Small factories, growers and hire depots wrap pallets wherever they happen to stand. They need a self-propelled pallet stretch wrapper: a battery machine that drives round a standing load and winds film on it while its operator does other work. The operator must also be able to walk it to the next pallet.

We are a specialist maker of packaging machines, and our dealers deliver, commission and repair them with ordinary tools and bought spares. We expect to sell 200 a year. Our shop works sheet, plate and bar. Press tools and large moulds are ruled out, and two fitters build each machine.

It runs indoors on level concrete, among people, and must satisfy EN 415-6 and EN ISO 3691-4. Film comes 500 mm wide on 76 mm cores, in rolls of up to 280 mm and 20 kg. Pallet decks stand 144 mm high. Charging is from 230 V. A forklift with tines of up to 120 x 45 mm must be able to lift the machine off a lorry.

| Need | Target or limit |
|---|---|
| Wrap height | at least 2,200 mm |
| Film below the top of the pallet deck | at least 30 mm |
| Film stretch before it reaches the load | at least 200% |
| Travel speed | at least 60 m/min |
| Smallest load, not to be shifted | 600 x 600 mm, 100 kg |
| Free floor round the load | at most 1,500 mm |
| Wrapping on one charge | 6 h |
| Recharge | within 10 h |
| Push on a person it meets | at most 150 N |
| Slope it stands on, full roll at the top | 8 degrees |
| Height, working | at most 3,300 mm |
| Height of any item as delivered | at most 1,250 mm |
| Mass | at most 550 kg |

---

The hard part is a tall, narrow machine that follows a load it knows nothing about, pulls sideways on it from 2.4 m up, and still stops softly for a foot. I start at the floor.

**Following the pallet**

A scanner with powered steering would work, but a dealer would have to tune it, and loose film confuses it. I let the pallet steer. Two small front wheels turn on a kingpin 720 mm ahead of the rear axle. A spring turns them toward the load, and a 300 mm feeler wheel rolls along the pallet. The feeler stands 244 mm ahead of the kingpin, so a push from the pallet steers the machine away. The spring gives 34 N m straight ahead, so the feeler presses with 34 / 0.244 = 139 N. A 100 kg load at a friction of 0.3 resists 294 N.

At a corner the steering swings until the feeler arm meets a rubber buffer, at about 55 degrees. The rear axle then turns on a radius of 720 / tan 55 = 504 mm, tight enough to go round a corner. At 65 m/min, where the safety relay cuts in, that is 1.08² / 0.504 = 2.3 m/s² sideways, and I estimate that 3 would tip it. So a safety switch allows full speed only up to 28 degrees, where the figure is 0.9. Beyond that the machine slows to 15 m/min.

One transaxle with a differential drives both rear wheels. Two wheel motors would need matched control at every corner. Rolling takes about 507 x 9.81 x 0.03 = 149 N and the film up to 97 N. The axle's rated 38 N m on wheels of 130 mm radius gives 292 N, and three times that at peak.

**Standing up, and lying down for the lorry**

A hinged mast would break the rails and the lift chain at the joint. Mine comes off whole: take off the right side panel, unplug two connectors, hang it from a forklift by the lug on its cap, undo four M12 bolts, and it slides out rearward with its drive and carriage. What stays is about 1,110 mm high at the tiller.

The mast is a 235 x 260 mm box of 3 mm steel, folded as two halves and welded along the front. Its rear is open for the trolley's legs, which makes it weak in twist. The welded foot and screwed cap hold its ends, but its sway needs a test.

Lead-acid batteries suit this machine. Two of 120 Ah weigh 86 kg, low down and ahead of the rear axle. Lithium would save most of that, and I would have to put it back as steel. A 23 kg block behind the front plate completes the ballast.

**Lift**

Trolley, carriage and full roll come to about 98 kg, or 961 N. A screw of 20 mm diameter and 5 mm lead would need 1,000 rpm for 5 m/min, and over 2.3 m it would whip at about half that. One of 32 mm and 10 mm lead would run, but it weighs 14 kg against 3.4 kg for an 08B chain. The worm gearmotor's 60 N m on a 34.6 mm sprocket radius gives 1,736 N. The film head and roll, about 80 kg of that, hang some 240 mm behind the chain, on rollers 380 mm apart: 785 x 240 / 380 = 496 N, shared by two nylon rollers. Eccentric bushes take up the tolerance of folded steel. A fall arrester for 120 kg has its own rope, because one chain alone must not hold a load over people's feet.

**Stretching the film**

A braked roll would stretch the film by pulling on the load, which is wrong for light goods. I stretch it between two driven 76 mm rollers, geared 84 to 24, so it leaves 3.5 times as long. A spring-loaded dancer sets the feed and keeps the pull on the load between 21 and 97 N. The motor's rated 4 N m allows 4 / (0.038 x 0.714) = 147 N in the stretch gap, since the slow roller returns part of the torque. Its peak of 10 N m allows 368 N. The fast roller delivers 95 m/min, leaving something over the travel speed for corners.

Threading film through a stretch gap is what operators hate, so three idlers sit on the door and fold the film round the rollers as it shuts. The price is that the film pushes the door open, with up to 170 N m by my estimate. The latch stands 142 mm from the hinge, so it takes 1.2 kN. That bends its 12 mm nose over the 29 mm between top plate and door, with about 205 MPa. C45 yields at 340 or more.

**Stopping in time**

The axle could do 70 m/min, or 1.17 m/s. From there, with 60 ms of delay and 3 m/s² of grip, the machine would need 70 + 228 = 298 mm. The bumper slides 310 mm on two rods, but its switches take up to 2 mm to trip. That would leave 10 mm in hand, and a wet floor would use that up. So the drive holds the machine to 60 m/min and the relay stops it at 65, where 65 + 196 = 261 mm leaves 47. I must test that in the wet. The bumper's two springs, 0.13 N/mm with 55 mm of preload, push back with 14 N at first and 95 N at the end. A plate hangs under the carriage and trips the lift, with 14 mm of travel. Under the roll it is 280 mm wide, like a full one. At the 170 mm of the roll's base, a foot under the outer 55 mm of the roll would not be felt. Pushed at its outer edge, 237 mm from the studs it tilts on, the plate rises 2.4 x 237 / 87 = 6.5 mm before the switch lets go, and the lift runs on for 7. That is 13.5 of the 14 mm, so it is to be tested at its edge. Bumper, plate, door and stop button all act through one safety relay, which drops the contactors and both brakes.

**Making and mending it**

At 200 a year most of the structure and the covers are laser-cut from S235 or DC01, and folded where needed. The chassis, mast and trolley are welded. Shafts and pins are turned from bar, many of them only at their ends. The plates of the film head are bored as a pair, because the rollers must stand parallel. Gears are hobbed C45, hardened, with ground bores. The only mould is a plain two-part one that puts rubber on the stretch rollers. Motors, wheels, bearings, chain and most controls are bought.

Two box beams under the deck are also the fork pockets, 134 x 54 mm inside. They open on the right, with the feeler arm off.

Leads to the mast pass through its two plugs. An energy chain inside the mast feeds the carriage, and the tiller's cable runs inside its stem. The motor drives and the battery's fuses sit on one plate behind the left panel.

The chassis takes its bumper, axle and steering first, then batteries, body and electrics. The mast is fitted out lying flat and slid in. The film head is built on a bench and screwed last to its back plate, which is already on the trolley.

**Check against the brief**

- Wrap height: met. The film's upper edge reaches 2,458 mm at the top limit switch.
- Film below the deck: 41 mm at the lower switch, less what the film narrows in stretching. To be tested; if that takes over 11 mm, the roll and its sensing base must sit lower. The rubber on the rollers leaves 16 mm for that.
- Stretch: the gears set 250%. Whether the motor can hold that all day at its rated torque is to be tested.
- Speed: met, 60 m/min along a face. Round corners and in reverse I hold it to 15.
- Walking to the next pallet: the tiller folds down until its grip is 155 mm ahead of the bumper. Holding it straight against the steering spring takes 34 / 0.62 = 55 N, to be tried with operators.
- Film roll: met. A full one passes the control box by only 15 mm.
- Smallest load: to be tested, for both cornering and shifting.
- Free floor: about 1,280 mm along a face. At corners the nose sweeps 1,300 mm from the turning centre. To be tested.
- Six hours: 350 W x 6 h = 2.1 kWh of a nominal 2.88. The 350 W is an estimate, to be tested.
- Recharge: the C14 inlet suits 230 V. 88 Ah at 15 A, plus a fifth for losses, is 7 h. The current tapers off toward the end, so the 10 h are to be tested.
- Push: 95 N from the springs in front, with the first knock to be tested. Missed at the sides and in reverse, where nothing senses a person and the wheels can push with 292 N or more. Both sides, the rear and the back of the carriage must get foam bumpers that trip the relay. Reverse and corners run at 15 m/min, from which it stops in 15 + 10 = 25 mm. From 35 it would need 35 + 57 = 92 mm, but the lowered carriage leaves only 55 mm behind the chassis and the left side swings outward at corners. The sides' depth is to be worked out, also for the 0.8 s in which it may still be slowing for a corner: on the left it costs free floor, and on the right the load's corner passes within 80 mm. The feeler reaches 851 - 340 = 511 mm further right than the bumper and can meet a person at full speed. It needs a guard that trips the relay and yields over the 261 mm of stopping, which I have yet to work out.
- Slope: I estimate 10 degrees, to be tested.
- Heights: met, 2,955 mm working and about 1,110 mm delivered, with the mast lying down.
- Mass: met, at about 487 kg by my sum of the parts, which the specification gives too. The first machine must be weighed.
- Forklift tines: met for the body. The mast with its carriage, about 180 kg, has no pockets and needs a pallet of its own. Unbolted it could fall, so a lug on its cap takes a forklift's sling before the bolts come out. That pulls on the cap with 180 x 9.81 = 1,766 N. The chain's 2 x 961 press the cap down on its seats, but the sling pulls it up on its screws. A single M6 would bear that, with 1,766 / 20 = 88 MPa in shear.
- Assembly and repair: whether two fitters can build it, and dealers mend it with ordinary tools, must be tried on the first machine.
- Standards: to be assessed.

Two weak spots have to go: the side guards trip nothing, and neither does the feeler.

The foam bumpers and the feeler's guard are not in the model that follows yet, and I won't release the machine without them.

design.py (build123d, millimetres) builds the pieces and their assembly, and ends with product, the parts list, where each made piece names the folder of its shop programs. Part 1 of 6:

FILE: design.py
"""Self-propelled pallet stretch wrapper. Origin on the floor under the rear axle, +x rearward, +y toward the load."""

from functools import cache
from math import acos, cos, degrees, pi, radians, sin, tan

from build123d import *


X, Y, Z = Vector(1, 0, 0), Vector(0, 1, 0), Vector(0, 0, 1)
SIDES = (-1, 1)  # left, right


def polar(radius, angle, centre=(0, 0)):
    return centre[0] + radius * cos(radians(angle)), centre[1] + radius * sin(radians(angle))


def grid(first, second):
    return [(a, b) for a in first for b in second]


def pair(size):
    return -size, size


# ---- Standard sizes
PITCH = {3: 0.5, 4: 0.7, 5: 0.8, 6: 1, 8: 1.25, 10: 1.5, 12: 1.75, 16: 2}  # ISO 261
CLEAR = {3: 3.4, 4: 4.5, 5: 5.5, 6: 6.6, 8: 9, 10: 11, 12: 13.5}  # ISO 273
CAP_HEAD = {4: (7, 3), 5: (8.5, 4), 6: (10, 5), 8: (13, 6), 10: (16, 8), 12: (18, 10)}  # ISO 4762: head, key
BUTTON_HEAD = {3: (5.7, 1.65, 2), 4: (7.6, 2.2, 2.5), 5: (9.5, 2.75, 3), 6: (10.5, 3.3, 4), 8: (14, 4.4, 5), 10: (17.5, 5.5, 6)}  # ISO 7380: head, height, key
NUT = {3: (5.5, 2.4, 4), 8: (13, 6.8, 9.2), 16: (24, 14.8, 19.6)}  # ISO 4032 and 10511: flats, height, height with insert
BEARING = {608: (8, 22, 7), 6201: (12, 32, 10), 6204: (20, 47, 14), 6006: (30, 55, 13), 6007: (35, 62, 14)}  # ISO 15
CLINCH = {4: (5.4, 7.9, 2), 6: (8.7, 11, 4)}  # self-clinching nuts: hole, body, height
DOWEL_GRIP = 0.02  # a hole that holds an m6 pin is reamed so much under
PANEL_HOLE = 22.5  # IEC 60947-5-1
BUSHING_D = 20  # cable bushing
SENSOR_D, SENSOR_L = 12, 60  # M12 x 1 barrel

# ---- Chassis
HALF = 360  # half the width
DECK_Z, DECK_T = 290, 10
UNDER = DECK_Z - DECK_T
REAR_X, SEAM_X, HOOD_X, HOOD_R = 105, -320, -635, 60
NOSE = [(HOOD_X, 170), (-735, 145, 20), (-795, 50, 20)]
SKIRT_X, SKIRT_Z, SKIRT_T, ARCH_R = -556, 25, 6, 150
BEAM_W, BEAM_H, BEAM_WALL, BEAM_XS = 140, 60, 3, (-430, -215)  # they are also the fork pockets, entered from the right with the feeler arm off
WEIGHT = (40, 410, 180)  # keeps it standing on 10 degrees with a full roll at the top
APRON_HALF, APRON_T, CLEAT_T = 270, 4, 3
WHEEL_D, WHEEL_W, RIM_D = 260, 80, 196
AXLE_Z = WHEEL_D / 2
AXLE_SEAT, HANGER_Y, HANGER_T, HANGER_HALF, SADDLE_X, SADDLE_T = 50, 240, 20, 60, 35, 20
HUB_YS, HUB_KEY_Y = (283, 335), 308
HUB_CAP_D, HUB_CAP_SEAT, BRAKE_RELEASE = 190, RIM_D - 14, (-185, 45)
HOOD_TAB_Y, HOOD_TAB_X, HOOD_SCREW_Z, TAB_T = 250, -380, 312, 6
DECK_CABLES = [(-132, -264), (-95, -264)]

# ---- Bumper
WING_ZS, WING_T, WING_INNER, WING_TIP = (SKIRT_Z, 162), 3, 230, (-825, 330)
# a wing leaves the skirt at the wheel arch and sweeps out and round to the band; the third numbers are its rolled radii
WING_LINE = [(-ARCH_R, HALF + WING_T), (-280, HALF + WING_T, 1000), (-680, 430, 300), (-805, 385, 60), WING_TIP]
BAND_NOSE, BAND_R, BAND_SPLAY, BAND_KNEE_R, BAND_Y, BAND_END, BAND_T, BAND_H = -1185, 160, 33, 300, 340, -611, 8, 124
# with 60 ms of delay and 3 m/s2 of grip, the robot stops in 261 from 65 m/min, where the safety relay cuts in
BUMPER_Z, BUMPER_TRAVEL, GUIDE_Y, ROD_D, LUG_T, BUFFER_H = 96, 310, 262, 20, 8, 30
GUIDE_D, GUIDE_L, GUIDE_FLANGE, GUIDE_FLANGE_T, GUIDE_SEAT = 32, 80, 54, 8, 2.9  # linear ball bush LMF20LUU
GUIDE_SCREWS = [polar(21.5, a) for a in (45, 135, 225, 315)]
ROD_XS = (SKIRT_X + SKIRT_T, -HANGER_HALF - LUG_T)
ROD_L, LUG_SCREW_ZS = ROD_XS[1] - ROD_XS[0] + LUG_T + 3, (145, 175)  # a rod floats in its lug, so the weldment may be 3 long or short
PAD_Z, PAD_H, END_STOP_Y, BAND_SLOT_Y, BUMPER_SWITCH_Y, BUMPER_CABLE_Z = 117, 10, 306, 278, 232, 146
BRACKET_T, BAND_SCREW_XS = 5, (-641, -686)
BRACKET_X = ROD_XS[0] + PAD_H + BRACKET_T
END_STOP_X = BRACKET_X + BUMPER_TRAVEL + BUFFER_H

# ---- Steering, in its own frame: -x is the way the wheels point
KING_X, STEER_POSE, STEER_LOCK = -720, 30, 60
FRONT_D, FRONT_W, FRONT_Y, FRONT_AXLE_D = 200, 50, 75, 25
RACE_GAP = FRONT_W - 2 * BEARING[6204][2]
KING_FOOT, CROWN_Z, CROWN_T, CROWN_R, KING_SEAT = 70, 208, 12, 125, 42
LOWER_RACE_Z, THRUST_Z, THRUST_H, UPPER_RACE_Z, KING_TOP = 271, 289, 11, 367, 448
HOUSING_ZS, HOUSING_SPIGOT, HOUSING_FLANGE, HOUSING_FLANGE_T = (270, 380), 80, 128, 12
HOUSING_BOLTS = [polar(52, a) for a in (45, 135, 225, 315)]
STOP_R, STOP_D, STOP_CORE, STOP_ROOT, STOP_SLEEVE = 80, 28, 18, 32, 24
STOP_WALL = (STOP_D - STOP_CORE) / 2 - 0.05  # leaves a bond line
SPRING_LEVER, SPRING_LEAD, SPRING_Z, POST_D, POST_GROOVE, STEERING_WIRE = 110, 10, 250, 16, 10, 5
ANCHORS = grid([-590], (-340, -322, -304))  # three settings of the steering spring
# the feeler arm meets a rubber buffer 5 degrees before the right lock; it takes the 36 J of a tiller let go at the left lock with 3.5 kN
BUFFER_R, STEERING_BUFFER, BUFFER_SQUEEZE, BUFFER_LUG = 300, (50, 60, 10), 28, (60, 12)
# the corner switch allows full speed only while it sees the vane, up to 28 degrees of steering
VANE_ANGLE, VANE_RS, VANE_W, VANE_Z, VANE_T, SENSOR_GAP = 86, (82, 124), 105, 263, 3, 3
CORNER_SWITCH = polar(112, VANE_ANGLE, (KING_X, 0))
ARM_W, ARM_H, ARM_ANGLE, ARM_START, ARM_KNEE, ARM_BEND, ARM_LEG, ARM_R = 40, 30, 135, 60, 450, 56, 370, 150  # the robot clears a corner by 80
ARM_BOLTS, SLEEVE_D, SLEEVE_T = (170, 210, 250), 15, 2
ARM_Z = CROWN_Z + CROWN_T + ARM_H / 2
FEELER_D, FEELER_H, FEELER_Z, FEELER_LIMITS, FEELER_BLOCK_H = 300, 60, 50, (20, 130), 60
FEELER_XY = polar(ARM_LEG + ARM_W / 2, ARM_ANGLE - ARM_BEND, polar(ARM_KNEE, ARM_ANGLE))
TILLER_ZS, TILLER_PIN_Z, STEM_W, STEM_D, STEM_KNEE, STEM_LEAN, STEM_L, STEM_R = (400, 450), 425, 70, 40, 680, 14, 428, 150
TILLER_PIVOT, TILLER_PIVOT_D, TILLER_DROP, CHEEK_T, CHEEK_TOP = (-42, TILLER_PIN_Z), 16, 70, 6, 520  # pulled down, its grip stands 155 ahead of the bumper
TILLER_LUG_ZS, TILLER_LUG_PIN, TILLER_WIRE = (410, 550), (22, 90), 2.8
PIN_D, PIN_SEAT, PIN_GROOVE, PIN_NECK = 12, 10, 17.5, 7  # the pins that small springs hook on
TUBING_WALL, GRIP_WALL = 3, 2
GRIP_D, GRIP_R, GRIP_DROP = 20, 55, 14
GRIP_LINE = [(STEM_W / 2, 0), (205, 0), (130, -165), (STEM_W / 2, -165)]
CAP_T, CAP_SCREW_DROP, TILLER_BUTTON_Y, TILLER_CABLE_Z = 1.5, 16, 16, 545

# ---- Body
ROOF_Z, ROOF_SLOPE, ROOF_R, BODY_T, HOOD_T = 770, 10, 30, 2, 1.5
SHELL_X, SHELL_HALF, FLANGE = REAR_X - BODY_T, 356, 25
PANEL_RETURN_Y, PANEL_SCREWS, LOCK = 298, [*grid(pair(338), (345, 656)), (165, 695)], (-276, 490)
MOTOR_GATE, ROOF_HOLE_D = (235, 655), 30  # the lift motor leaves with the mast through the rear wall, behind the right panel
SHELL_FEET, BULKHEAD_FEET = grid([89], (-335, -265, 265, 335)), grid([-305], (-330, -245, 245, 330))
HOOD_GRIP, HOOD_GRIP_SIZE = (-423, 520), (106, 34)
RATING_PLATE, RATING_SIZE = (-215, 335), (136, 80, 1)
INLET, INLET_CUT, INLET_SCREWS, EARTH = (-280, 565), (27.5, 31.5), grid(pair(18), [0]), (89, 300)  # IEC 60320 C14 with a fuse drawer, on the right side
MAIN_SWITCH, POWER_BAY_X, POWER_BAY_ZS = (-280, 635), -245, (538, 672)
BATTERY, BATTERY_XS, BATTERY_PLAY, TIE_XS, BATTERY_POST_Y = (174, 407, 216), (-513, -335), 5, (-617, -231), 170
BATTERY_TOP, TIE_L = DECK_Z + BATTERY[2], 245
ISOLATOR, BULKHEAD_CABLES = (-285, 520), [(-300, 420), (-270, 420), (-258, 350)]
CHARGER, CHARGER_SCREWS = (-185, 285), grid(pair(82), pair(40))

# ---- Electrical plate: places are x and z
PLATE_Y, PLATE_XS, PLATE_ZS, PLATE_STAY = -212, (-235, SHELL_X - BODY_T), (298, 695), (-228, 660)
PLATE_FEET, PLATE_HEAD, PLATE_CABLES = grid((-200, 40), [HOOD_SCREW_Z]), (-220, 675), grid((-190, -164, -138), [447])
DIN_Z, DIN_XS, DIN_SCREW_XS = 610, (-225, 85), (-160, 70)
PLC_X, RELAY_X, SUPPLY_X, TERMINALS_X = -160, -62, -3, 47
BOARD, BOARD_SIZE, BOARD_HOLES, BOARD_LIFT = (-160, 505), (130, 80, 1.6), grid(pair(60), pair(35)), 8
BOARD_PLUGS = {"supply": (-46, 27), "inputs": (5, 27), "wheel brake": (-32, -24), "lift brake": (-8, -24), "brake feed": (-20, -32), "tower": (28, -24)}
SMALL_DRIVES, SMALL_DRIVE_SIZE = [(-40, 510), (48, 510)], (76, 80, 40)
TRACTION_DRIVE, TRACTION_DRIVE_SIZE = (10, 385), (150, 90, 50)
CONTACTOR, CONTACTOR_SIZE = (-120, 385), (84, 80, 45)
MAIN_FUSE, MAIN_FUSE_SIZE = (-195, 385), (54, 80, 30)

# ---- Mast
GEARBOX_FLANGE = 14
MAST_XS, MAST_HALF, MAST_TOP, MAST_T, LIP_Y = (-90, 145), 130, 2765, 3, 92
# for transport the mast is unplugged, unbolted and drawn out rearward with its drive, carriage and control box
FOOT_T, FOOT_EAR_Y, MAST_BOLTS = 12, 172, [(x, s * y) for x, y in ((-120, 105), (125, 153)) for s in SIDES]
SOCKETS, SOCKET_SIZE, SOCKET_CUT, SOCKET_SCREWS, PLUG_H = grid(pair(62), [470]), (44, 84, 30), (34, 62), grid([0], pair(50)), 80  # on the front wall
MAST_Z, MAST_IN = DECK_Z + FOOT_T, MAST_HALF - MAST_T
RAIL_X, RAIL_W, RAIL_H, RAIL_T, RAIL_TOP, RAIL_SCREW_ZS = 102, 60, 30, 4, 2725, (407, 1107, 1907, 2707)
MAST_CAP_T, MAST_CAP_H, TOP_SCREW_Z, TOP_SCREW_XS, LIP_SCREW_Y = 6, 38, 2741, (-62, 14, 90), 102
CEILING = MAST_TOP - MAST_CAP_T
# the cap seats on the left wall and the rear lips, stands clear of the other walls, and is screwed down on a cleat through wide holes
CAP_PLAY, CAP_CLEAT_W, CAP_CLEAT_XS, CAP_CLEAT_Y = 3, 40, (-55, -10, 35), 102
CAP_CLEAT_SCREWS = grid(CAP_CLEAT_XS[::2], [CAP_CLEAT_Y])
HOIST_X, HOIST_W, HOIST_H, HOIST_D = 95, 60, 55, 25  # the lug that a forklift holds the mast by
SLOT_COVER_HALF, SLOT_COVER_T, SLOT_COVER_DEPTH, SLOT_SCREW_Y, SLOT_SCREW_Z = 60, 3, 20, 40, 318  # aluminium channel 120 x 20 x 3
STRIP_W, STRIP_T, STRIP_TOP = 35, 5, 2790
SLOT_COVER_HOLE, STRIP_HOLE = 7.5, 5.5  # wide, so the aluminium can grow along the steel
STRIP_SCREWS = grid([-LIP_Y - STRIP_W / 2], RAIL_SCREW_ZS)
BEACON, BEACON_D, BEACON_ZS = (100, 88), 70, (70, 140, 190)
LIFT_Z, CHAIN_PITCH, CHAIN_LINKS, SPROCKET_TEETH = 372, 12.7, 384, 17  # ISO 606 08B-1
CHAIN_ROLLER, CHAIN_DEPTH, CHAIN_INSIDE, CHAIN_OUTSIDE, SPROCKET_W = 8.51, 11.8, 7.75, 14, 7.2
SPROCKET_R = CHAIN_PITCH / 2 / sin(pi / SPROCKET_TEETH)
IDLER_Z = LIFT_Z + (CHAIN_LINKS - SPROCKET_TEETH) / 2 * CHAIN_PITCH
GEARBOX_SCREWS, GEARBOX_YS, TENSIONER_Y = grid(pair(50), pair(50)), (138, 216), 20
BUFFERS, LIMIT_SWITCH = grid([62], pair(32)), (28, -70)
SWITCH_H, SWITCH_T, SWITCH_SCREWS = 40, 4, (-16, -28)
BOX_CABLE, LOOP_X, LOOP_LUG = (-40, 1470), -62, (-80, 1650)
MAST_EYE, MAST_EYE_ZS, EYE_D, CARRIAGE_CABLE_D = (-15, -95), (1010, 1300, 2200), 40, 11  # they keep the cables off the chain and the trolley
HAND_HOLE_HALF, HAND_HOLE_ZS = 60, [(585, 705), (835, 965)]  # in the front wall, for the chain's link and the guide rollers' bushes
HATCH_HALF, HATCH_ZS, HATCH_SCREWS = 115, (810, 990), grid(pair(85), (825, 975))
KEY_HOLE_D, RAIL_KEY_Z = 12, 1530  # each guide roller's screw is run to a key hole and set there
ARRESTER, ARRESTER_D, ARRESTER_W, ARRESTER_SCREWS, ROPE, ROPE_EYE_Z = (-33, 2640), 100, 50, grid([0], pair(30)), (8, 102), 720
TENSIONER_L = 90
LIFT_RANGE = (-105, 1770)

# ---- Trolley
CROSS_ZS = (MAST_Z + BUFFER_H - LIFT_RANGE[0], CEILING - BUFFER_H - LIFT_RANGE[1])  # the plate meets the buffers
CROSS_X, TROLLEY_T, CROSS_HALF, LEG_Y, LEG_ZS, MOUNT_X, MOUNT_ZS = 56, 8, 118, 78, (445, 905), 163, (445, 755)
ROLLER_D, ROLLER_W, ROLLER_LIP, ROLLER_STAND, ECCENTRIC = 51.4, 14, 4, 14, 0.8  # turning a bush sets its roller by 0.8 each way
RAIL_ROLLER_ZS, WALL_ROLLER_ZS, WALL_ROLLER_Y = (490, 870), (580, 900), 101
LINK_PLATFORM, LINK_T, ANCHOR_SCREWS = 8.9, 1.6, grid(pair(CHAIN_PITCH), pair(CHAIN_PITCH / 2))  # ISO 606 attachment K2
ANCHOR_Z = LIFT_Z + 21.5 * CHAIN_PITCH  # between two rollers
LIFT_X = CROSS_X - TROLLEY_T - LINK_PLATFORM - SPROCKET_R  # so the rear strand runs straight
CABLE_ARM_Y, CABLE_ARM_Z, CARRIAGE_CABLE = 45, 790, (66, 835)
COVER_CABLE, COVER_NOTCH = (LEG_Y - 6, CARRIAGE_CABLE[1]), 15  # the cable lies along the leg, 6.5 clear of the slot cover, and the gear cover lifts off it
MOUNT_SCREWS = grid(pair(45), (480, 720))

# ---- Control box
BOX_Y, BOX_ZS, BOX_T, BOX_R = -225, (1285, 1758), 1.5, 18
BOX_X = sum(MAST_XS) / 2
BOX_MOUNTS, BOX_SCREWS = grid((-60, 55), (1340, 1700)), grid((-50, 105), [-147])
TERMINAL_BLOCK, TERMINAL_SIZE, TERMINAL_SCREWS = (BOX_X, 1460), (34, 100, 38), ((-10, -42), (-10, 42))
SCREEN_Z, SCREEN_SIZE, SCREEN_BODY, SCREEN_SCREWS = 1628, (198, 160), (170, 132), grid(pair(92), pair(73))
GLASS_HALF, GLASS_ZS = 83, (-53, 69)
GAUGE, GAUGE_D = (BOX_X - 47, 1494), 52
RESET, KEY_SWITCH, START, STOP, PAUSE = (BOX_X + 47, 1494), (BOX_X - 47, 1425), (BOX_X + 47, 1425), (BOX_X, 1374), (BOX_X, 1318)

# ---- Film carriage: heights count from the underside of its bottom plate
CARRIAGE_Z, COVER_XS, COVER_YS, COVER_T = 140, (165, 355), (-70, 372), 1.5
PLATE_T, PLATE_GAP, PLATE_INSET = 8, 614, 2
TOP_Z = PLATE_T + PLATE_GAP
GEAR_DECK = TOP_Z + PLATE_T
HEAD_XS, HEAD_YS = (COVER_XS[0] + PLATE_INSET, COVER_XS[1] - PLATE_INSET), (COVER_YS[0] + PLATE_INSET, COVER_YS[1] - PLATE_INSET)
SPINE_X, SPINE_T, BAR_END = MOUNT_X + TROLLEY_T, 12, 243
SPINE_SCREWS = grid([SPINE_X + SPINE_T / 2], (-40, 90, 220, 340))
BAR_SCREW_XS, BAR_YS = (193, 236), (HEAD_YS[0] + SPINE_T / 2, HEAD_YS[1] - SPINE_T / 2)
MODULE, SLOW_TEETH, FAST_TEETH, GEAR_W, GEAR_BORE, BACKLASH = 1.5, 84, 24, 15, 16, 0.2  # 3.5:1 stretches 250%
SLOW, ROLLER_PITCH, IDLER_TEETH, PINION_ANGLE = (280, 55), 117, 36, -72  # the idler gear makes both rollers turn the same way
FAST = (SLOW[0], SLOW[1] + ROLLER_PITCH)
PINION = polar(MODULE * (SLOW_TEETH + FAST_TEETH) / 2, PINION_ANGLE, SLOW)
SLOW_MESH, FAST_MESH = [MODULE * (teeth + IDLER_TEETH) / 2 for teeth in (SLOW_TEETH, FAST_TEETH)]
IDLER_GEAR = polar(SLOW_MESH, 90 + degrees(acos((SLOW_MESH ** 2 + ROLLER_PITCH ** 2 - FAST_MESH ** 2) / (2 * SLOW_MESH * ROLLER_PITCH))), SLOW)
GEAR_LIP, GEAR_STUD_D, GEAR_STUD_SEAT = (GEAR_W - BEARING[6201][2]) / 2, 16, 12
GEAR_Z, GEAR_KEY, GEAR_KEYWAY = GEAR_DECK + 6, 5, GEAR_BORE / 2 + 2.3  # DIN 6885
CUP_D, CUP_H, CUP_SPIGOT, CUP_SEAT, CUP_SCREWS = 80, 20, 50, 6, [polar(33, a) for a in (90, 210, 330)]
STRETCH_D, TUBE_D, TUBE_WALL, TUBE_SEAT, TUBE_SEAT_L, TUBE_L = 76, 60, 4, 53, 24, 556
SLEEVE_INSET = 5  # the mould shuts on the tube's bare ends
TUBE_Z = PLATE_T + (PLATE_GAP - TUBE_L) / 2
IDLER_D, IDLER_BORE, IDLER_L, SHORT_PIN, LONG_PIN, IDLER_PLAY = 28, 20, 558, 8, 28, 0.2
# The film runs round the entry roller, weaves between the door rollers and the stretch rollers (170 and 166 degrees of wrap),
# and loops round the dancer between the first two exit rollers, so the dancer feels only its tension.
IDLERS = [(262, -50), (326, 280), (335, 348), (324, 435)]  # entry roller and three exit rollers
EAR_X, EAR_R = 295, 14
DOOR_X, DOOR_YS, DOOR_T, DOOR_BEND_R, DOOR_RETURN_X, DOOR_LIP_X, DOOR_ARM_X = 352, (-57, 235), 2, 3, 285, 335, 324
DOOR_ZS, DOOR_HINGE, DOOR_SWING = (PLATE_T + SHORT_PIN, TOP_Z - LONG_PIN), (335, -40), 80
DOOR_ARCS, FINGER_W, FINGER_ROOT = [(55, 156), (164.5, 140), (274, 118)], 24, 92  # radius and angle about the hinge: each roller swings in 2.5 clear of the stretch rollers
DOOR_ROLLERS = [polar(r, a, DOOR_HINGE) for r, a in DOOR_ARCS]
DOOR_AXLE_D, DOOR_AXLE_PLAY, DOOR_PIN_D, DOOR_PIN_SCREW, HEEL_Y, HEEL_R = 12, 0.6, 20, 8, 30, 20
DOOR_STOP_R, DOOR_STOP_ANGLE, DOOR_STOP_D, DOOR_TUBE, DOOR_TUBE_D, DOOR_TUBE_WALL = 40, 95, 10, (329, -37), 35, 2.5
DOOR_REST = (340, 95)  # a screw head under the shut door, which catches it if it is leant on
HANDLE, HANDLE_SCREWS, HANDLE_H, HANDLE_D = (222, 548), grid([0], pair(32)), 30, 8
VENT, VENT_ANGLE, VENT_PITCH, VENT_COUNT, VENT_CENTRE = (30, 5), -55, (36, 32), (6, 15), (90, 300)
LATCH, LATCH_LIFT, LATCH_DROP = (338, 102), 12, 7
LATCH_D, LATCH_NOSE, LATCH_COLLAR = 14, 12, 30  # its clip stands above the slow gear
RAMP_X, RAMP_YS, RAMP_L, RAMP_ANGLE = 320, (94, 107), 17, 30  # it lifts the latch pin as the door shuts
DOOR_SWITCH = (DOOR_ARM_X + 2, 205)  # over the edge of the door's flange, which leaves it when the door is 5 ajar
DANCER, DANCER_ARM, DANCER_REST, DANCER_SWING, DANCER_T, DANCER_D, DANCER_STOP_R, DANCER_STOP_D = (275, 348), 60, 240, 45, 6, 12, 28, 8
BUSH_D, BUSH_FLANGE, CAM_T, CAM_R, CAM_THROW, CAM_ANGLE, CAM_LEVER, CAM_SCREW_ANGLE = 16, 3.5, 10, 20, 5, 315, 50, 150
DANCER_ANCHOR, DANCER_WIRE = (296, 215), 3
DANCER_ZS = (PLATE_T + BUSH_FLANGE, PLATE_T + BUSH_FLANGE + DANCER_T + LONG_PIN + IDLER_L + SHORT_PIN)
CAM_Z, DANCER_SENSOR_R, DANCER_SENSOR_ANGLE = GEAR_DECK + 2 * PIN_GROOVE, 53, 240
BRIDGE_LIFT, BRIDGE_T, BRIDGE_POSTS, MOTOR_SCREWS = 30, 4, [(35, 35), (-50, 0), (-32, -35), (35, -35)], grid(pair(20), pair(20))  # about the pinion
BRIDGE_Z, MOTOR_SPIGOT, MOTOR_D, MOTOR_L, GEARHEAD_L = GEAR_DECK + BRIDGE_LIFT, 32, 72, 172, 48
JUNCTION, JUNCTION_SCREWS = (205, 207), [(-16, -24), (16, 24)]
COVER_LIFT, COVER_POSTS, COVER_TAB = 115, [(195, -35), (195, 345), (338, 305)], (-55, 75, 22)
COVER_SCREW, COVER_REAR_SCREW = [(u, GEAR_DECK + HOOD_SCREW_Z - DECK_Z) for u in (214, 168)]  # in its left and its rear wall
COVER_TOP = GEAR_DECK + COVER_LIFT + COVER_T
TURRET_XS, TURRET_YS, TURRET_R, TURRET_H = (263, COVER_XS[1]), (COVER_YS[0], 58), 35, 100  # it covers the film motor, flush with two walls of the gear cover
PHOTOCELL = (240, GEAR_DECK + 85)  # it looks at the load through the cover's right wall
TRIP_T, TRIP_STUD_D, TRIP_STUD_L, TRIP_STUDS = 2, 8.7, 30, [(205, -95), (318, 392), (292, -117), (212, 325)]  # the last two carry flags
TRIP_XS, TRIP_END = (187, 333), 440
TRIP_DROP = TRIP_STUD_L - PLATE_T
TRIP_TRAVEL = TRIP_DROP - TRIP_T - 6  # up to the screw heads
# a push anywhere, even at the edge under a full roll, lifts a flag off its switch with 7.4 or more of travel left; the lift stops in 7
FLAG_D, FLAG_LIFT, TRIP_SWITCH, TRIP_SCREWS, TRIP_CABLE = 50, 10, (40, 26, 8), grid([-12], pair(7)), (197, 256)
TRIP_SWITCHES = [Pos(270, -95) * Rot(0, 0, -45), Pos(205, 294) * Rot(0, 0, 90)]
ROLL = (300, -232)  # a full roll of 280 passes the control box by 15
# heights on the spindle count from its foot; at the lower limit switch the film's edge is 103 above the floor, 41 below a pallet's deck
ROLL_D, ROLL_W, ROLL_Z, CORE_D, CORE_WALL, HUB_D = 132, 500, 50, 76, 6, 160
BASE_D, BASE_H = 170, 62  # the drum round the roll's hub and brake
TRIP_ROUND_D = 280  # the trip plate reaches as far out as a full roll, so a foot under the roll's rim is felt
BASE_GAP = 96  # it is open by so many degrees toward the arm
ROLL_ARM_W, ROLL_ARM_ANGLE, ROLL_ARM_ROOT, BRAKE_DS = 110, 114, 285, (60, 108)
SPINDLE_D, CONE_D, CONE_Z, CONE_H = 20, CORE_D - 0.6, 450, 45
BRAKE_T, DRIVER_Z, DRIVER_T, DRIVER_BITE, DRIVER_SCREWS, THRUST_WASHER_T, COLLAR_D, COLLAR_H = 2, ROLL_Z + 25, 5, 1, grid(pair(27), [0]), 1.5, 32, 14


# ---- Sketches and features that many pieces share
def level(z):
    return Plane.XY.offset(z)


def flank(y):
    """Sketch plane in x and z; it faces -y."""
    return Plane.XZ.offset(-y)


def across(x):
    """Sketch plane in y and z; it faces +x."""
    return Plane.YZ.offset(x)


def put(point, way=Z):
    """Places a piece at a point with its z along a way."""
    way = Vector(way).normalized()
    return Plane(point, x_dir=Y if abs(way.X) > 0.9 else X, z_dir=way).location


def roof(x):
    return ROOF_Z - (REAR_X - x) * tan(radians(ROOF_SLOPE))


def at_z(points, z):
    return [(x, y, z) for x, y in points]


def at_y(points, y):
    return [(x, y, z) for x, z in points]


def at_x(points, x):
    return [(x, y, z) for y, z in points]


def about(centre, points):
    return [(centre[0] + a, centre[1] + b) for a, b in points]


def both_sides(points):
    """Half an outline and its image across the first axis."""
    return [*points, *[(p[0], -p[1], *p[2:]) for p in reversed(points)]]


def outline(corners, plane=Plane.XY, soften=fillet):
    """A polygon; a third number rounds that corner."""
    if sum(a[0] * b[1] - a[1] * b[0] for a, b in zip(corners, [*corners[1:], corners[0]])) < 0:
        corners = corners[::-1]
    with BuildSketch(plane) as sketch:
        Polygon(*[c[:2] for c in corners], align=None)
        for u, v, size in (c for c in corners if len(c) == 3):
            soften(sketch.vertices().sort_by_distance((u, v, 0))[0], size)
    return sketch.sketch


def panel(us, vs, plane=Plane.XY, radius=0):
    corners = [(us[0], vs[0]), (us[1], vs[0]), (us[1], vs[1]), (us[0], vs[1])]
    return outline([(*c, radius) if radius else c for c in corners], plane)


def folded(line, t, plane=Plane.XY, radius=None):
    """Section of a folded sheet that lies to the left of a line; a third number is that bend's inner radius."""
    ways = [(Vector(b[:2]) - Vector(a[:2])).normalized() for a, b in zip(line, line[1:])]
    near, far = [], []
    for point, before, after in zip(line, [ways[0], *ways], [*ways, ways[-1]]):
        other = Vector(point[:2]) + Z.cross(before + after) * (t / (1 + before.dot(after)))
        turn, r = before.cross(after).Z, point[2] if len(point) == 3 else radius or t
        near.append((*point[:2], r + t * (turn > 0)) if abs(turn) > 1e-6 else point[:2])
        far.append((other.X, other.Y, r + t * (turn < 0)) if abs(turn) > 1e-6 else (other.X, other.Y))
    return outline(near + far[::-1], plane)


def turned(profile, soften=chamfer):
    """Half section about z from diameters and heights; a third number chamfers that corner."""
    return outline([(p[0] / 2, *p[1:]) for p in profile], Plane.XZ, soften)


def curved_slot(centre, radius, angles, width, plane):
    with BuildSketch(plane) as sketch:
        with BuildLine():
            path = CenterArc(centre, radius, angles[0], angles[1] - angles[0])
        SlotArc(path, width)
    return sketch.sketch


def block(xs, ys, zs, mode=Mode.ADD):
    with Locations((min(xs), min(ys), min(zs))):
        Box(abs(xs[1] - xs[0]), abs(ys[1] - ys[0]), abs(zs[1] - zs[0]), align=Align.MIN, mode=mode)


def rounds(d, points, way, length, mode=Mode.ADD):
    with Locations(*[put(p, way) for p in points]):
        Cylinder(d / 2, length, align=(Align.CENTER, Align.CENTER, Align.MIN), mode=mode)


def holes(d, points, way, depth):
    rounds(d, points, way, depth, Mode.SUBTRACT)


def blind_threads(d, points, way, depth):
    holes(d, points, way, depth)
    holes(round(d - PITCH[d] + 0.01, 1), points, way, depth + 3 * PITCH[d])


def hexagon(flats, z=0):
    with BuildSketch(level(z)) as sketch:
        RegularPolygon(flats / 2, 6, major_radius=False)
    return sketch.sketch


def key_shape(width, length, z, x):
    """DIN 6885 form A, along z, on a plane at x."""
    with BuildSketch(across(x)) as sketch:
        with Locations((0, z)):
            SlotOverall(length, width, rotation=90)
    return sketch.sketch


def pin_slack(radius, play):
    """Degrees by which a stop slot is shortened for the play round its pin."""
    return play / 2 / radius * 180 / pi


# ---- Chassis weldment
@cache
def make_deck():
    with BuildPart() as part:
        rear = [(MAST_XS[1], FOOT_EAR_Y + 3, 8), (REAR_X, FOOT_EAR_Y + 3, 5), (REAR_X, HALF, 5), (HOOD_X, HALF, HOOD_R)]
        extrude(outline(both_sides(rear + NOSE)), DECK_T)
        holes(HOUSING_SPIGOT + 0.5, [(KING_X, 0, 0)], Z, DECK_T)
        holes(10, at_z(ANCHORS, 0), Z, DECK_T)
        holes(CLEAR[10], [(KING_X, -STOP_R, 0)], Z, DECK_T)
        holes(SENSOR_D, at_z([CORNER_SWITCH], 0), Z, DECK_T)
        holes(CLEAR[12], at_z(MAST_BOLTS, 0), Z, DECK_T)
        holes(BUSHING_D, at_z(DECK_CABLES, 0), Z, DECK_T)
        holes(8, at_z(grid(TIE_XS, [0]) + about((KING_X, 0), HOUSING_BOLTS), 0), Z, DECK_T)
        holes(6, at_z(SHELL_FEET + BULKHEAD_FEET + [EARTH] + about(CHARGER, CHARGER_SCREWS), 0), Z, DECK_T)
    return part.part


def skirt(pockets):
    with BuildPart() as part:
        extrude(panel((SKIRT_X, -50), (SKIRT_Z, UNDER), flank(SKIRT_T / 2), 0), SKIRT_T)
        holes(2 * ARCH_R, [(0, -SKIRT_T, AXLE_Z)], Y, 2 * SKIRT_T)
        block((-ARCH_R, 0), pair(SKIRT_T), (0, AXLE_Z), Mode.SUBTRACT)
        for x in pockets:
            block((x - BEAM_W / 2 - 0.5, x + BEAM_W / 2 + 0.5), pair(SKIRT_T), (UNDER - BEAM_H - 0.5, UNDER), Mode.SUBTRACT)
    return part.part


@cache
def make_left_skirt():
    return skirt([])


@cache
def make_right_skirt():
    return skirt(BEAM_XS)


@cache
def make_cross_beam():
    with BuildPart() as part:
        extrude(box_section((BEAM_W, BEAM_H), BEAM_WALL, flank(HALF)), 2 * HALF - SKIRT_T - 10)
    return part.part


@cache
def make_front_plate():  # the bumper's band slides in past its lower corners
    side, slot = HALF - SKIRT_T, BUMPER_Z + BAND_H / 2 + 3
    with BuildPart() as part:
        half = [(BAND_SLOT_Y, SKIRT_Z), (BAND_SLOT_Y, slot), (side, slot), (side, UNDER)]
        extrude(outline(half + [(-y, z) for y, z in reversed(half)], across(0)), SKIRT_T)
        for d, y, z in ((CLEAR[8], GUIDE_Y, BUMPER_Z), (6, BUMPER_SWITCH_Y, PAD_Z), (SENSOR_D, BUMPER_SWITCH_Y, BUMPER_Z), (BUSHING_D, BUMPER_SWITCH_Y, BUMPER_CABLE_Z)):
            holes(d, at_x(grid(pair(y), [z]), 0), X, SKIRT_T)
    return part.part


@cache
def make_counterweight():
    with BuildPart() as part:
        Box(*WEIGHT)
    return part.part


@cache
def make_apron():
    with BuildPart() as part:
        extrude(outline([(-APRON_HALF, UNDER), (-APRON_HALF, SKIRT_Z, 15), (APRON_HALF, SKIRT_Z, 15), (APRON_HALF, UNDER)], across(0)), APRON_T)
        y, z = BRAKE_RELEASE
        extrude(panel((y - 6, y + 6), (0, z + 7), across(0), 4), APRON_T, mode=Mode.SUBTRACT)
    return part.part


@cache
def make_axle_hanger():
    foot, seat = -AXLE_SEAT / 2 + 1, AXLE_SEAT / 2  # the saddle clamp stands 1 off, so it squeezes the axle
    with BuildPart() as part:
        half = [(seat + 0.2, seat), (seat + 0.2, foot), (HANGER_HALF, foot), (HANGER_HALF, UNDER - AXLE_Z)]
        extrude(outline(half + [(-x, z) for x, z in reversed(half)], flank(HANGER_T / 2)), HANGER_T)
        extrude(panel(pair(35), (55, 120), flank(HANGER_T / 2), 20), HANGER_T, mode=Mode.SUBTRACT)
        blind_threads(10, at_z(grid(pair(SADDLE_X), [0]), foot), Z, 22)
        blind_threads(8, [(-HANGER_HALF, 0, z - AXLE_Z) for z in LUG_SCREW_ZS], X, 15)
    return part.part


@cache
def make_saddle_clamp():
    with BuildPart() as part:
        extrude(panel(pair(SADDLE_X + 16), pair(18), radius=5), SADDLE_T)
        holes(CLEAR[10], at_z(grid(pair(SADDLE_X), [0]), 0), Z, SADDLE_T)
    return part.part


@cache
def make_wing_wall():
    with BuildPart() as part:
        extrude(folded(WING_LINE, WING_T), (WING_ZS[1] - WING_ZS[0]) / 2, both=True)
    return part.part


@cache
def make_wing_top():
    root, hollow, *swells, tip = WING_LINE
    with BuildPart() as part:
        inner = [(tip[0], WING_INNER + 85, 20), (KING_X + 20, WING_INNER, 100), (SKIRT_X, WING_INNER), (SKIRT_X, HALF), (root[0], HALF)]
        extrude(outline([root, hollow, *[(x, y, r + WING_T) for x, y, r in swells], tip, *inner]), WING_T / 2, both=True)
    return part.part


@cache
def make_hood_tab():
    with BuildPart() as part:
        extrude(outline([(-15, DECK_Z - HOOD_SCREW_Z), (15, DECK_Z - HOOD_SCREW_Z), (15, 14, 8), (-15, 14, 8)]), TAB_T)
        holes(6, [(0, 0, 0)], Z, TAB_T)
    return part.part


CLEATS = [(x, s * (BATTERY[1] / 2 + BATTERY_PLAY), 90 - 90 * s) for x, s in grid(BATTERY_XS, SIDES)]
CLEATS += [(x + s * (BATTERY[0] / 2 + BATTERY_PLAY), y, -90 * s) for x, s in zip(BATTERY_XS, SIDES) for y in pair(150)]


@cache
def make_battery_cleat():
    with BuildPart() as part:
        extrude(folded([(0, 30), (0, 0), (20, 0)], CLEAT_T, across(0)), 30, both=True)
    return part.part


@cache
def make_battery_bar():  # a tie rod at each end draws it down on both batteries
    reach = (TIE_XS[1] - TIE_XS[0]) / 2
    with BuildPart() as part:
        extrude(folded([(-22, 20), (-22, 0), (22, 0), (22, 20)], CLEAT_T, across(0)), reach + 12, both=True)
        holes(CLEAR[8], at_z(grid(pair(reach), [0]), 0), Z, CLEAT_T)
    return part.part


# ---- Bumper
@cache
def make_bumper_band():
    apex = BAND_NOSE + BAND_R - BAND_R / sin(radians(BAND_SPLAY))
    knee = apex + BAND_Y / tan(radians(BAND_SPLAY))
    with BuildPart() as part:
        line = [(BAND_END, BAND_Y), (knee, BAND_Y, BAND_KNEE_R), (apex, 0, BAND_R - BAND_T), (knee, -BAND_Y, BAND_KNEE_R), (BAND_END, -BAND_Y)]
        extrude(folded(line, BAND_T), BAND_H / 2, both=True)
        holes(CLEAR[8], at_y(grid(BAND_SCREW_XS, [0]), -BAND_Y), Y, 2 * BAND_Y)
    return part.part


@cache
def make_bumper_bracket():  # about its rod
    out = BAND_Y - BAND_T - GUIDE_Y
    with BuildPart() as part:
        extrude(folded([(0, BUMPER_SWITCH_Y - GUIDE_Y - 12), (0, out), (BAND_SCREW_XS[-1] - 18 - BRACKET_X, out)], BRACKET_T), 32, both=True)
        holes(ROD_D + 4, [(0, 0, 0)], -X, BRACKET_T)
        holes(5, at_x(GUIDE_SCREWS, 0), -X, BRACKET_T)
        holes(CLEAR[8], [(x - BRACKET_X, out, 0) for x in BAND_SCREW_XS], -Y, BRACKET_T)
    return part.part


@cache
def make_rod_lug():  # screwed to the axle hanger's front edge, about the rod
    middle, top = HANGER_Y - GUIDE_Y, LUG_SCREW_ZS[1] + 13 - BUMPER_Z
    with BuildPart() as part:
        extrude(outline([(middle - 13, -19, 8), (16, -19, 8), (16, 24, 8), (middle + 13, 60, 8), (middle + 13, top, 8), (middle - 13, top, 8)], across(0)), LUG_T / 2, both=True)
        holes(ROD_D + 0.3, [(-LUG_T / 2, 0, 0)], X, LUG_T)
        holes(CLEAR[8], [(-LUG_T / 2, middle, z - BUMPER_Z) for z in LUG_SCREW_ZS], X, LUG_T)
    return part.part


@cache
def make_bumper_stop():  # on the skirt, about its buffer
    wall = HALF - SKIRT_T - END_STOP_Y
    with BuildPart() as part:
        extrude(outline(both_sides([(-18, 18, 8), (wall, 32)]), across(0)), LUG_T)
        holes(8, [(0, 0, 0)], X, LUG_T)
    return part.part


def coil(outer, wire, length):
    with BuildPart() as part:
        with BuildSketch():
            Circle(outer / 2)
            Circle(outer / 2 - wire, mode=Mode.SUBTRACT)
        extrude(amount=length)
    return part.part


def hooked_coil(outer, wire, length):
    """A tension spring with a half loop at each end; its length runs from wire to wire."""
    r = (outer - wire) / 2
    with BuildPart() as part:
        with Locations((0, 0, r)):
            add(coil(outer, wire, length - 2 * r))
        for z, way in ((r, 1), (length - r, -1)):
            with BuildSketch(level(z)):
                with Locations((r, 0)):
                    Circle(wire / 2 - 0.05)
            revolve(axis=Axis((0, 0, z), Y * way), revolution_arc=180)
        block(pair(outer), pair(outer), (0, length), Mode.INTERSECT)
    return part.part


BUMPER_SPRING = (25, 1.5, ROD_XS[1] - BRACKET_X - GUIDE_L)  # outside, wire, fitted length


@cache
def make_bumper_spring():
    return coil(*BUMPER_SPRING)


# ---- Steering, feeler and tiller
STEER = Pos(KING_X, 0, 0) * Rot(0, 0, -STEER_POSE)
LEVER_XY = polar(SPRING_LEVER, SPRING_LEAD)


def hooked_on(first, second, groove, wire):
    """Where the wire of a tension spring passes behind two grooved posts."""
    behind = (second - first).normalized() * (groove + wire) / 2
    return first - behind, second + behind


PULL_ENDS = hooked_on((STEER * Pos(*LEVER_XY, SPRING_Z)).position, Vector(*ANCHORS[0], SPRING_Z), POST_GROOVE, STEERING_WIRE)
STEERING_SPRING = (56, STEERING_WIRE, (PULL_ENDS[1] - PULL_ENDS[0]).length)


@cache
def make_steering_spring():
    return hooked_coil(*STEERING_SPRING)


@cache
def make_steering_housing():
    low, high = HOUSING_ZS
    flange = DECK_Z + HOUSING_FLANGE_T
    with BuildPart() as part:
        revolve(turned([(61.97, low, 0.5), (HOUSING_SPIGOT, low, 1), (HOUSING_SPIGOT, DECK_Z), (HOUSING_FLANGE, DECK_Z, 0.5), (HOUSING_FLANGE, flange, 1), (72, flange),
                        (72, high, 1), (55, high, 0.5), (55, UPPER_RACE_Z), (41, UPPER_RACE_Z), (41, THRUST_Z + THRUST_H), (47.4, THRUST_Z + THRUST_H),
                        (47.4, THRUST_Z), (61.97, THRUST_Z)]), Axis.Z)
        holes(CLEAR[8], at_z(HOUSING_BOLTS, DECK_Z), Z, HOUSING_FLANGE_T)
    return part.part


KING_THREAD = (UPPER_RACE_Z + 13, UPPER_RACE_Z + 23)  # M30 x 1.5 for the KM6 nut


@cache
def make_kingpin():
    (relief, end), seat = KING_THREAD, 30.01  # k5; the nut draws the upper bearing on until the play is gone
    with BuildPart() as part:
        revolve(turned([(0, KING_FOOT), (50, KING_FOOT, 2), (50, CROWN_Z), (KING_SEAT, CROWN_Z), (KING_SEAT, LOWER_RACE_Z, 0.5), (35, LOWER_RACE_Z), (35, THRUST_Z, 0.5),
                        (seat, THRUST_Z), (seat, relief - 3), (27.6, relief - 3), (27.6, relief), (seat, relief), (seat, end, 1), (24.96, end), (24.96, KING_TOP, 1), (0, KING_TOP)]), Axis.Z)
        holes(FRONT_AXLE_D, [(0, -25, FRONT_D / 2)], Y, 50)
        holes(10, [(0, 0, KING_FOOT)], Z, FRONT_D / 2 - KING_FOOT)
        holes(8, [(0, -15, TILLER_PIN_Z)], Y, 30)
    return part.part


@cache
def make_steering_crown():
    with BuildPart() as part:
        with BuildSketch():
            Circle(CROWN_R)
            with Locations(Rot(0, 0, ARM_ANGLE) * Pos(ARM_BOLTS[0], 0)):
                RectangleRounded(2 * (ARM_BOLTS[-1] - ARM_BOLTS[0] + 25), 56, 10)
            Circle(KING_SEAT / 2 + 0.15, mode=Mode.SUBTRACT)
        extrude(amount=CROWN_T)
        swing = STEER_LOCK - pin_slack(STOP_R, 2)
        extrude(curved_slot((0, 0), STOP_R, (-90 - swing, -90 + swing), STOP_D + 2, Plane.XY), CROWN_T, mode=Mode.SUBTRACT)
        holes(10, at_z([LEVER_XY, *[polar(r, ARM_ANGLE) for r in ARM_BOLTS]], 0), Z, CROWN_T)
    return part.part


@cache
def make_steering_vane():
    near, far = VANE_RS
    with BuildPart() as part:
        extrude(folded([(far, VANE_Z), (near, VANE_Z), (near, CROWN_Z + CROWN_T)], VANE_T, flank(0)), VANE_W / 2, both=True)
    return part.part


@cache
def make_front_axle():
    inner, end = FRONT_Y - FRONT_W / 2, FRONT_Y + FRONT_W / 2 - 0.5
    with BuildPart() as part:
        revolve(turned(both_sides([(FRONT_AXLE_D - 0.04, inner, 0.5), (19.98, inner), (19.98, end, 0.5), (0, end)])), Axis.Z)
        for side in SIDES:
            blind_threads(8, [(0, 0, side * end)], -side * Z, 16)
    return part.part


@cache
def make_wheel_spacer():  # between the inner rings of two 6204
    with BuildPart() as part:
        revolve(turned([(20.4, 0, 0.3), (27, 0, 0.3), (27, RACE_GAP, 0.3), (20.4, RACE_GAP, 0.3)]), Axis.Z)
    return part.part


@cache
def make_stop_post():  # hangs from the deck
    tip = UNDER - CROWN_Z + 2
    shoulder = tip - 1 - STOP_SLEEVE
    with BuildPart() as part:
        revolve(turned([(0, 0), (STOP_ROOT, 0, 0.5), (STOP_ROOT, shoulder, 1), (STOP_CORE, shoulder), (STOP_CORE, tip, 1), (0, tip)]), Axis.Z)
        blind_threads(10, [(0, 0, 0)], Z, 20)
    return part.part


@cache
def make_stop_sleeve():
    return coil(STOP_D, STOP_WALL, STOP_SLEEVE)


@cache
def make_buffer_lug():  # hangs from the deck, about the steering buffer
    (width, t), top = BUFFER_LUG, UNDER - ARM_Z
    with BuildPart() as part:
        extrude(outline([(-width / 2, top), (-width / 2, -width / 2, 10), (width / 2, -width / 2, 10), (width / 2, top)], flank(0)), t)
        holes(STEERING_BUFFER[2], [(0, 0, 0)], -Y, t)
    return part.part


@cache
def make_spring_post():
    hook = UNDER - SPRING_Z
    with BuildPart() as part:
        revolve(turned([(0, -10), (10, -10, 1), (10, -3), (7.7, -3), (7.7, 0), (POST_D, 0), (POST_D, hook - 3), (POST_GROOVE, hook - 3), (POST_GROOVE, hook + 3),
                        (POST_D, hook + 3), (POST_D, hook + 8, 1), (0, hook + 8)]), Axis.Z)
        holes(4, [(-POST_D / 2, 0, 12)], X, POST_D)  # for a tommy bar; it is set with thread lock
    return part.part


def bent(corners, radius):
    with BuildLine() as path:
        FilletPolyline(*corners, radius=radius)
    return path.line


def box_section(size, wall, plane):
    with BuildSketch(plane) as sketch:
        RectangleRounded(*size, 2 * wall)
        RectangleRounded(size[0] - 2 * wall, size[1] - 2 * wall, wall, mode=Mode.SUBTRACT)
    return sketch.sketch


ARM_LINE = [(ARM_START, 0, 0), (ARM_KNEE, 0, 0), (*polar(ARM_LEG, -ARM_BEND, (ARM_KNEE, 0)), 0)]

STEM_LINE = [(0, 0, TILLER_ZS[1]), (0, 0, STEM_KNEE), (STEM_L * sin(radians(STEM_LEAN)), 0, STEM_KNEE + STEM_L * cos(radians(STEM_LEAN)))]
STEM_HEAD = Pos(STEM_LINE[-1]) * Rot(0, STEM_LEAN, 0)


@cache
def make_feeler_arm():
    path = bent(ARM_LINE, ARM_R)
    with BuildPart() as part:
        sweep(box_section((ARM_W, ARM_H), TUBING_WALL, across(ARM_START)), path)
        holes(SLEEVE_D + 0.5, at_z(grid(ARM_BOLTS, [0]), -ARM_H / 2), Z, ARM_H)
    return part.part


@cache
def make_arm_sleeve():  # keeps a screw from crushing the arm
    return coil(SLEEVE_D, SLEEVE_T, ARM_H)


@cache
def make_feeler_block():
    with BuildPart() as part:
        Box(ARM_W, ARM_W, FEELER_BLOCK_H)
        holes(20, [(0, 0, -FEELER_BLOCK_H / 2)], Z, FEELER_BLOCK_H)
        holes(10, [(0, 0, 0)], X, ARM_W / 2)
    return part.part


FEELER_RACES = (FEELER_H - FRONT_W, FEELER_H - 14)  # from the wheel's underside
FEELER_END = ARM_Z + FEELER_BLOCK_H / 2 - FEELER_LIMITS[0]


@cache
def make_feeler_pin():
    collar, low = ARM_Z - FEELER_BLOCK_H / 2 - FEELER_LIMITS[1], FEELER_RACES[0] + 0.5
    with BuildPart() as part:
        revolve(turned([(0, low), (19.98, low, 0.5), (19.98, FEELER_H), (27, FEELER_H, 0.3), (27, collar, 0.5), (19.8, collar), (19.8, FEELER_END, 1), (0, FEELER_END)]), Axis.Z)
        blind_threads(8, [(0, 0, low)], Z, 16)
        blind_threads(8, [(0, 0, FEELER_END)], -Z, 16)
    return part.part


@cache
def make_tiller_block():
    half = STEM_W / 2 - 0.4
    with BuildPart() as part:
        block((STEM_D / 2 - 80, STEM_D / 2), pair(half), TILLER_ZS)
        holes(25, [(0, 0, TILLER_ZS[0])], Z, 50)
        holes(8 - DOWEL_GRIP, [(0, -half, TILLER_PIN_Z)], Y, 2 * half)
        holes(TILLER_PIVOT_D, at_y([TILLER_PIVOT], -half), Y, 2 * half)
    return part.part


@cache
def make_tiller_cheek():  # the block's cross pin runs in its slot and ends the swing
    reach, side, slack = -TILLER_PIVOT[0], STEM_D / 2, pin_slack(-TILLER_PIVOT[0], 0.6)
    with BuildPart() as part:
        web = [(-side, CHEEK_TOP, 6), (side, CHEEK_TOP, 6), (side, TILLER_ZS[1]), polar(reach + 8, 0, TILLER_PIVOT), polar(reach, -TILLER_DROP - 14, TILLER_PIVOT), polar(17, 165, TILLER_PIVOT)]
        extrude(outline(web, flank(0)), CHEEK_T / 2, both=True)
        extrude(curved_slot(TILLER_PIVOT, reach, (-TILLER_DROP, 0), 24, flank(0)), CHEEK_T / 2, both=True)
        rounds(38, at_y([TILLER_PIVOT], -CHEEK_T / 2), Y, CHEEK_T)
        holes(TILLER_PIVOT_D + 0.2, at_y([TILLER_PIVOT], -CHEEK_T / 2), Y, CHEEK_T)
        extrude(curved_slot(TILLER_PIVOT, reach, (slack - TILLER_DROP, 2), 8.6, flank(0)), CHEEK_T, both=True, mode=Mode.SUBTRACT)
    return part.part


PIVOT_REACH = STEM_W / 2 + CHEEK_T + 0.5


@cache
def make_tiller_pivot():
    d, end = TILLER_PIVOT_D - 0.04, PIVOT_REACH
    with BuildPart() as part:
        revolve(turned(both_sides([(d, end), (12, end), (12, end + 1.5), (d, end + 1.5), (d, end + 6, 1), (0, end + 6)])), Axis.Z)
    return part.part


@cache
def make_tiller_lug():  # one on the block and one on the stem carry the return spring
    x, z = TILLER_LUG_PIN
    with BuildPart() as part:
        extrude(outline([(0, 0), (x + 12, 20, 10), (x + 12, z + 12, 10), (x - 12, z + 12, 10), (0, 40)], flank(0)), -LUG_T)
        holes(PIN_SEAT - DOWEL_GRIP, [(x, 0, z)], Y, LUG_T)
    return part.part


TILLER_HOOKS = about((STEM_D / 2, 0), [(TILLER_LUG_PIN[0], z + TILLER_LUG_PIN[1]) for z in TILLER_LUG_ZS])
TILLER_ENDS = hooked_on(*[Vector(p) for p in at_y(TILLER_HOOKS, 0)], PIN_NECK, TILLER_WIRE)
TILLER_SPRING = (28, TILLER_WIRE, (TILLER_ENDS[1] - TILLER_ENDS[0]).length)


@cache
def make_tiller_spring():
    return hooked_coil(*TILLER_SPRING)


@cache
def make_tiller_stem():
    path, head = bent(STEM_LINE, STEM_R), Plane(STEM_HEAD)
    with BuildPart() as part:
        sweep(box_section((STEM_D, STEM_W), TUBING_WALL, level(TILLER_ZS[1])), path)
        holes(3, [head.from_local_coords((-STEM_D / 2, 0, -CAP_SCREW_DROP))], head.x_dir, STEM_D)
        holes(BUSHING_D, [(0, -STEM_W / 2, TILLER_CABLE_Z)], Y, TUBING_WALL)
    return part.part


@cache
def make_tiller_grip():
    path = bent(at_z(GRIP_LINE, 0), GRIP_R)
    with BuildPart() as part:
        with BuildSketch(across(GRIP_LINE[0][0])):
            Circle(GRIP_D / 2)
            Circle(GRIP_D / 2 - GRIP_WALL, mode=Mode.SUBTRACT)
        sweep(path=path)
    return part.part


@cache
def make_button_cap():
    out, top = STEM_D / 2 + CAP_T, 2 * CAP_T
    with BuildPart() as part:
        extrude(folded([(out, -26), (out, top), (-out, top), (-out, -26)], CAP_T, flank(0)), STEM_W / 2, both=True)
        holes(19.2, at_z(grid([0], pair(TILLER_BUTTON_Y)), top), -Z, CAP_T)
        holes(CLEAR[3], [(-out, 0, -CAP_SCREW_DROP)], X, 2 * out)
    return part.part


# ---- Body and hood
ROOF_HOLES = [put((x, y, roof(x)), (-tan(radians(ROOF_SLOPE)), 0, 1)) for x, y in MAST_BOLTS[:2]]  # for the key to the mast's front bolts


@cache
def make_body_shell():
    start, notch = SEAM_X, MAST_HALF + 5
    with BuildPart() as part:
        line = [(SHELL_X - FLANGE, DECK_Z), (SHELL_X, DECK_Z), (SHELL_X, roof(SHELL_X), ROOF_R - BODY_T), (start, roof(start))]
        extrude(folded(line, BODY_T, flank(0)), SHELL_HALF, both=True)
        square = Vector(polar(10, 90 + ROOF_SLOPE))
        edge = Vector(MAST_XS[0] - 4, roof(MAST_XS[0] - 4))
        corners = [tuple(edge + square)[:2], tuple(edge - square)[:2], (0, DECK_Z), (REAR_X, DECK_Z), (REAR_X, ROOF_Z + 10)]
        extrude(outline(corners, flank(0)), notch, both=True, mode=Mode.SUBTRACT)
        block((0, REAR_X), pair(notch + 7), (DECK_Z, MAST_Z + 6), Mode.SUBTRACT)  # clears the mast's foot
        extrude(outline([(0, DECK_Z), (MOTOR_GATE[0], DECK_Z), (*MOTOR_GATE, 10), (0, MOTOR_GATE[1])], across(0)), REAR_X, mode=Mode.SUBTRACT)
        with Locations(*ROOF_HOLES):
            Hole(ROOF_HOLE_D / 2, BODY_T)
        holes(CLEAR[6], at_z([*SHELL_FEET, EARTH], DECK_Z), Z, BODY_T)
        holes(CLINCH[6][0], at_x(PANEL_SCREWS, SHELL_X), -X, BODY_T)
        holes(CLEAR[6], [(SHELL_X, *PLATE_STAY)], -X, BODY_T)
    return part.part
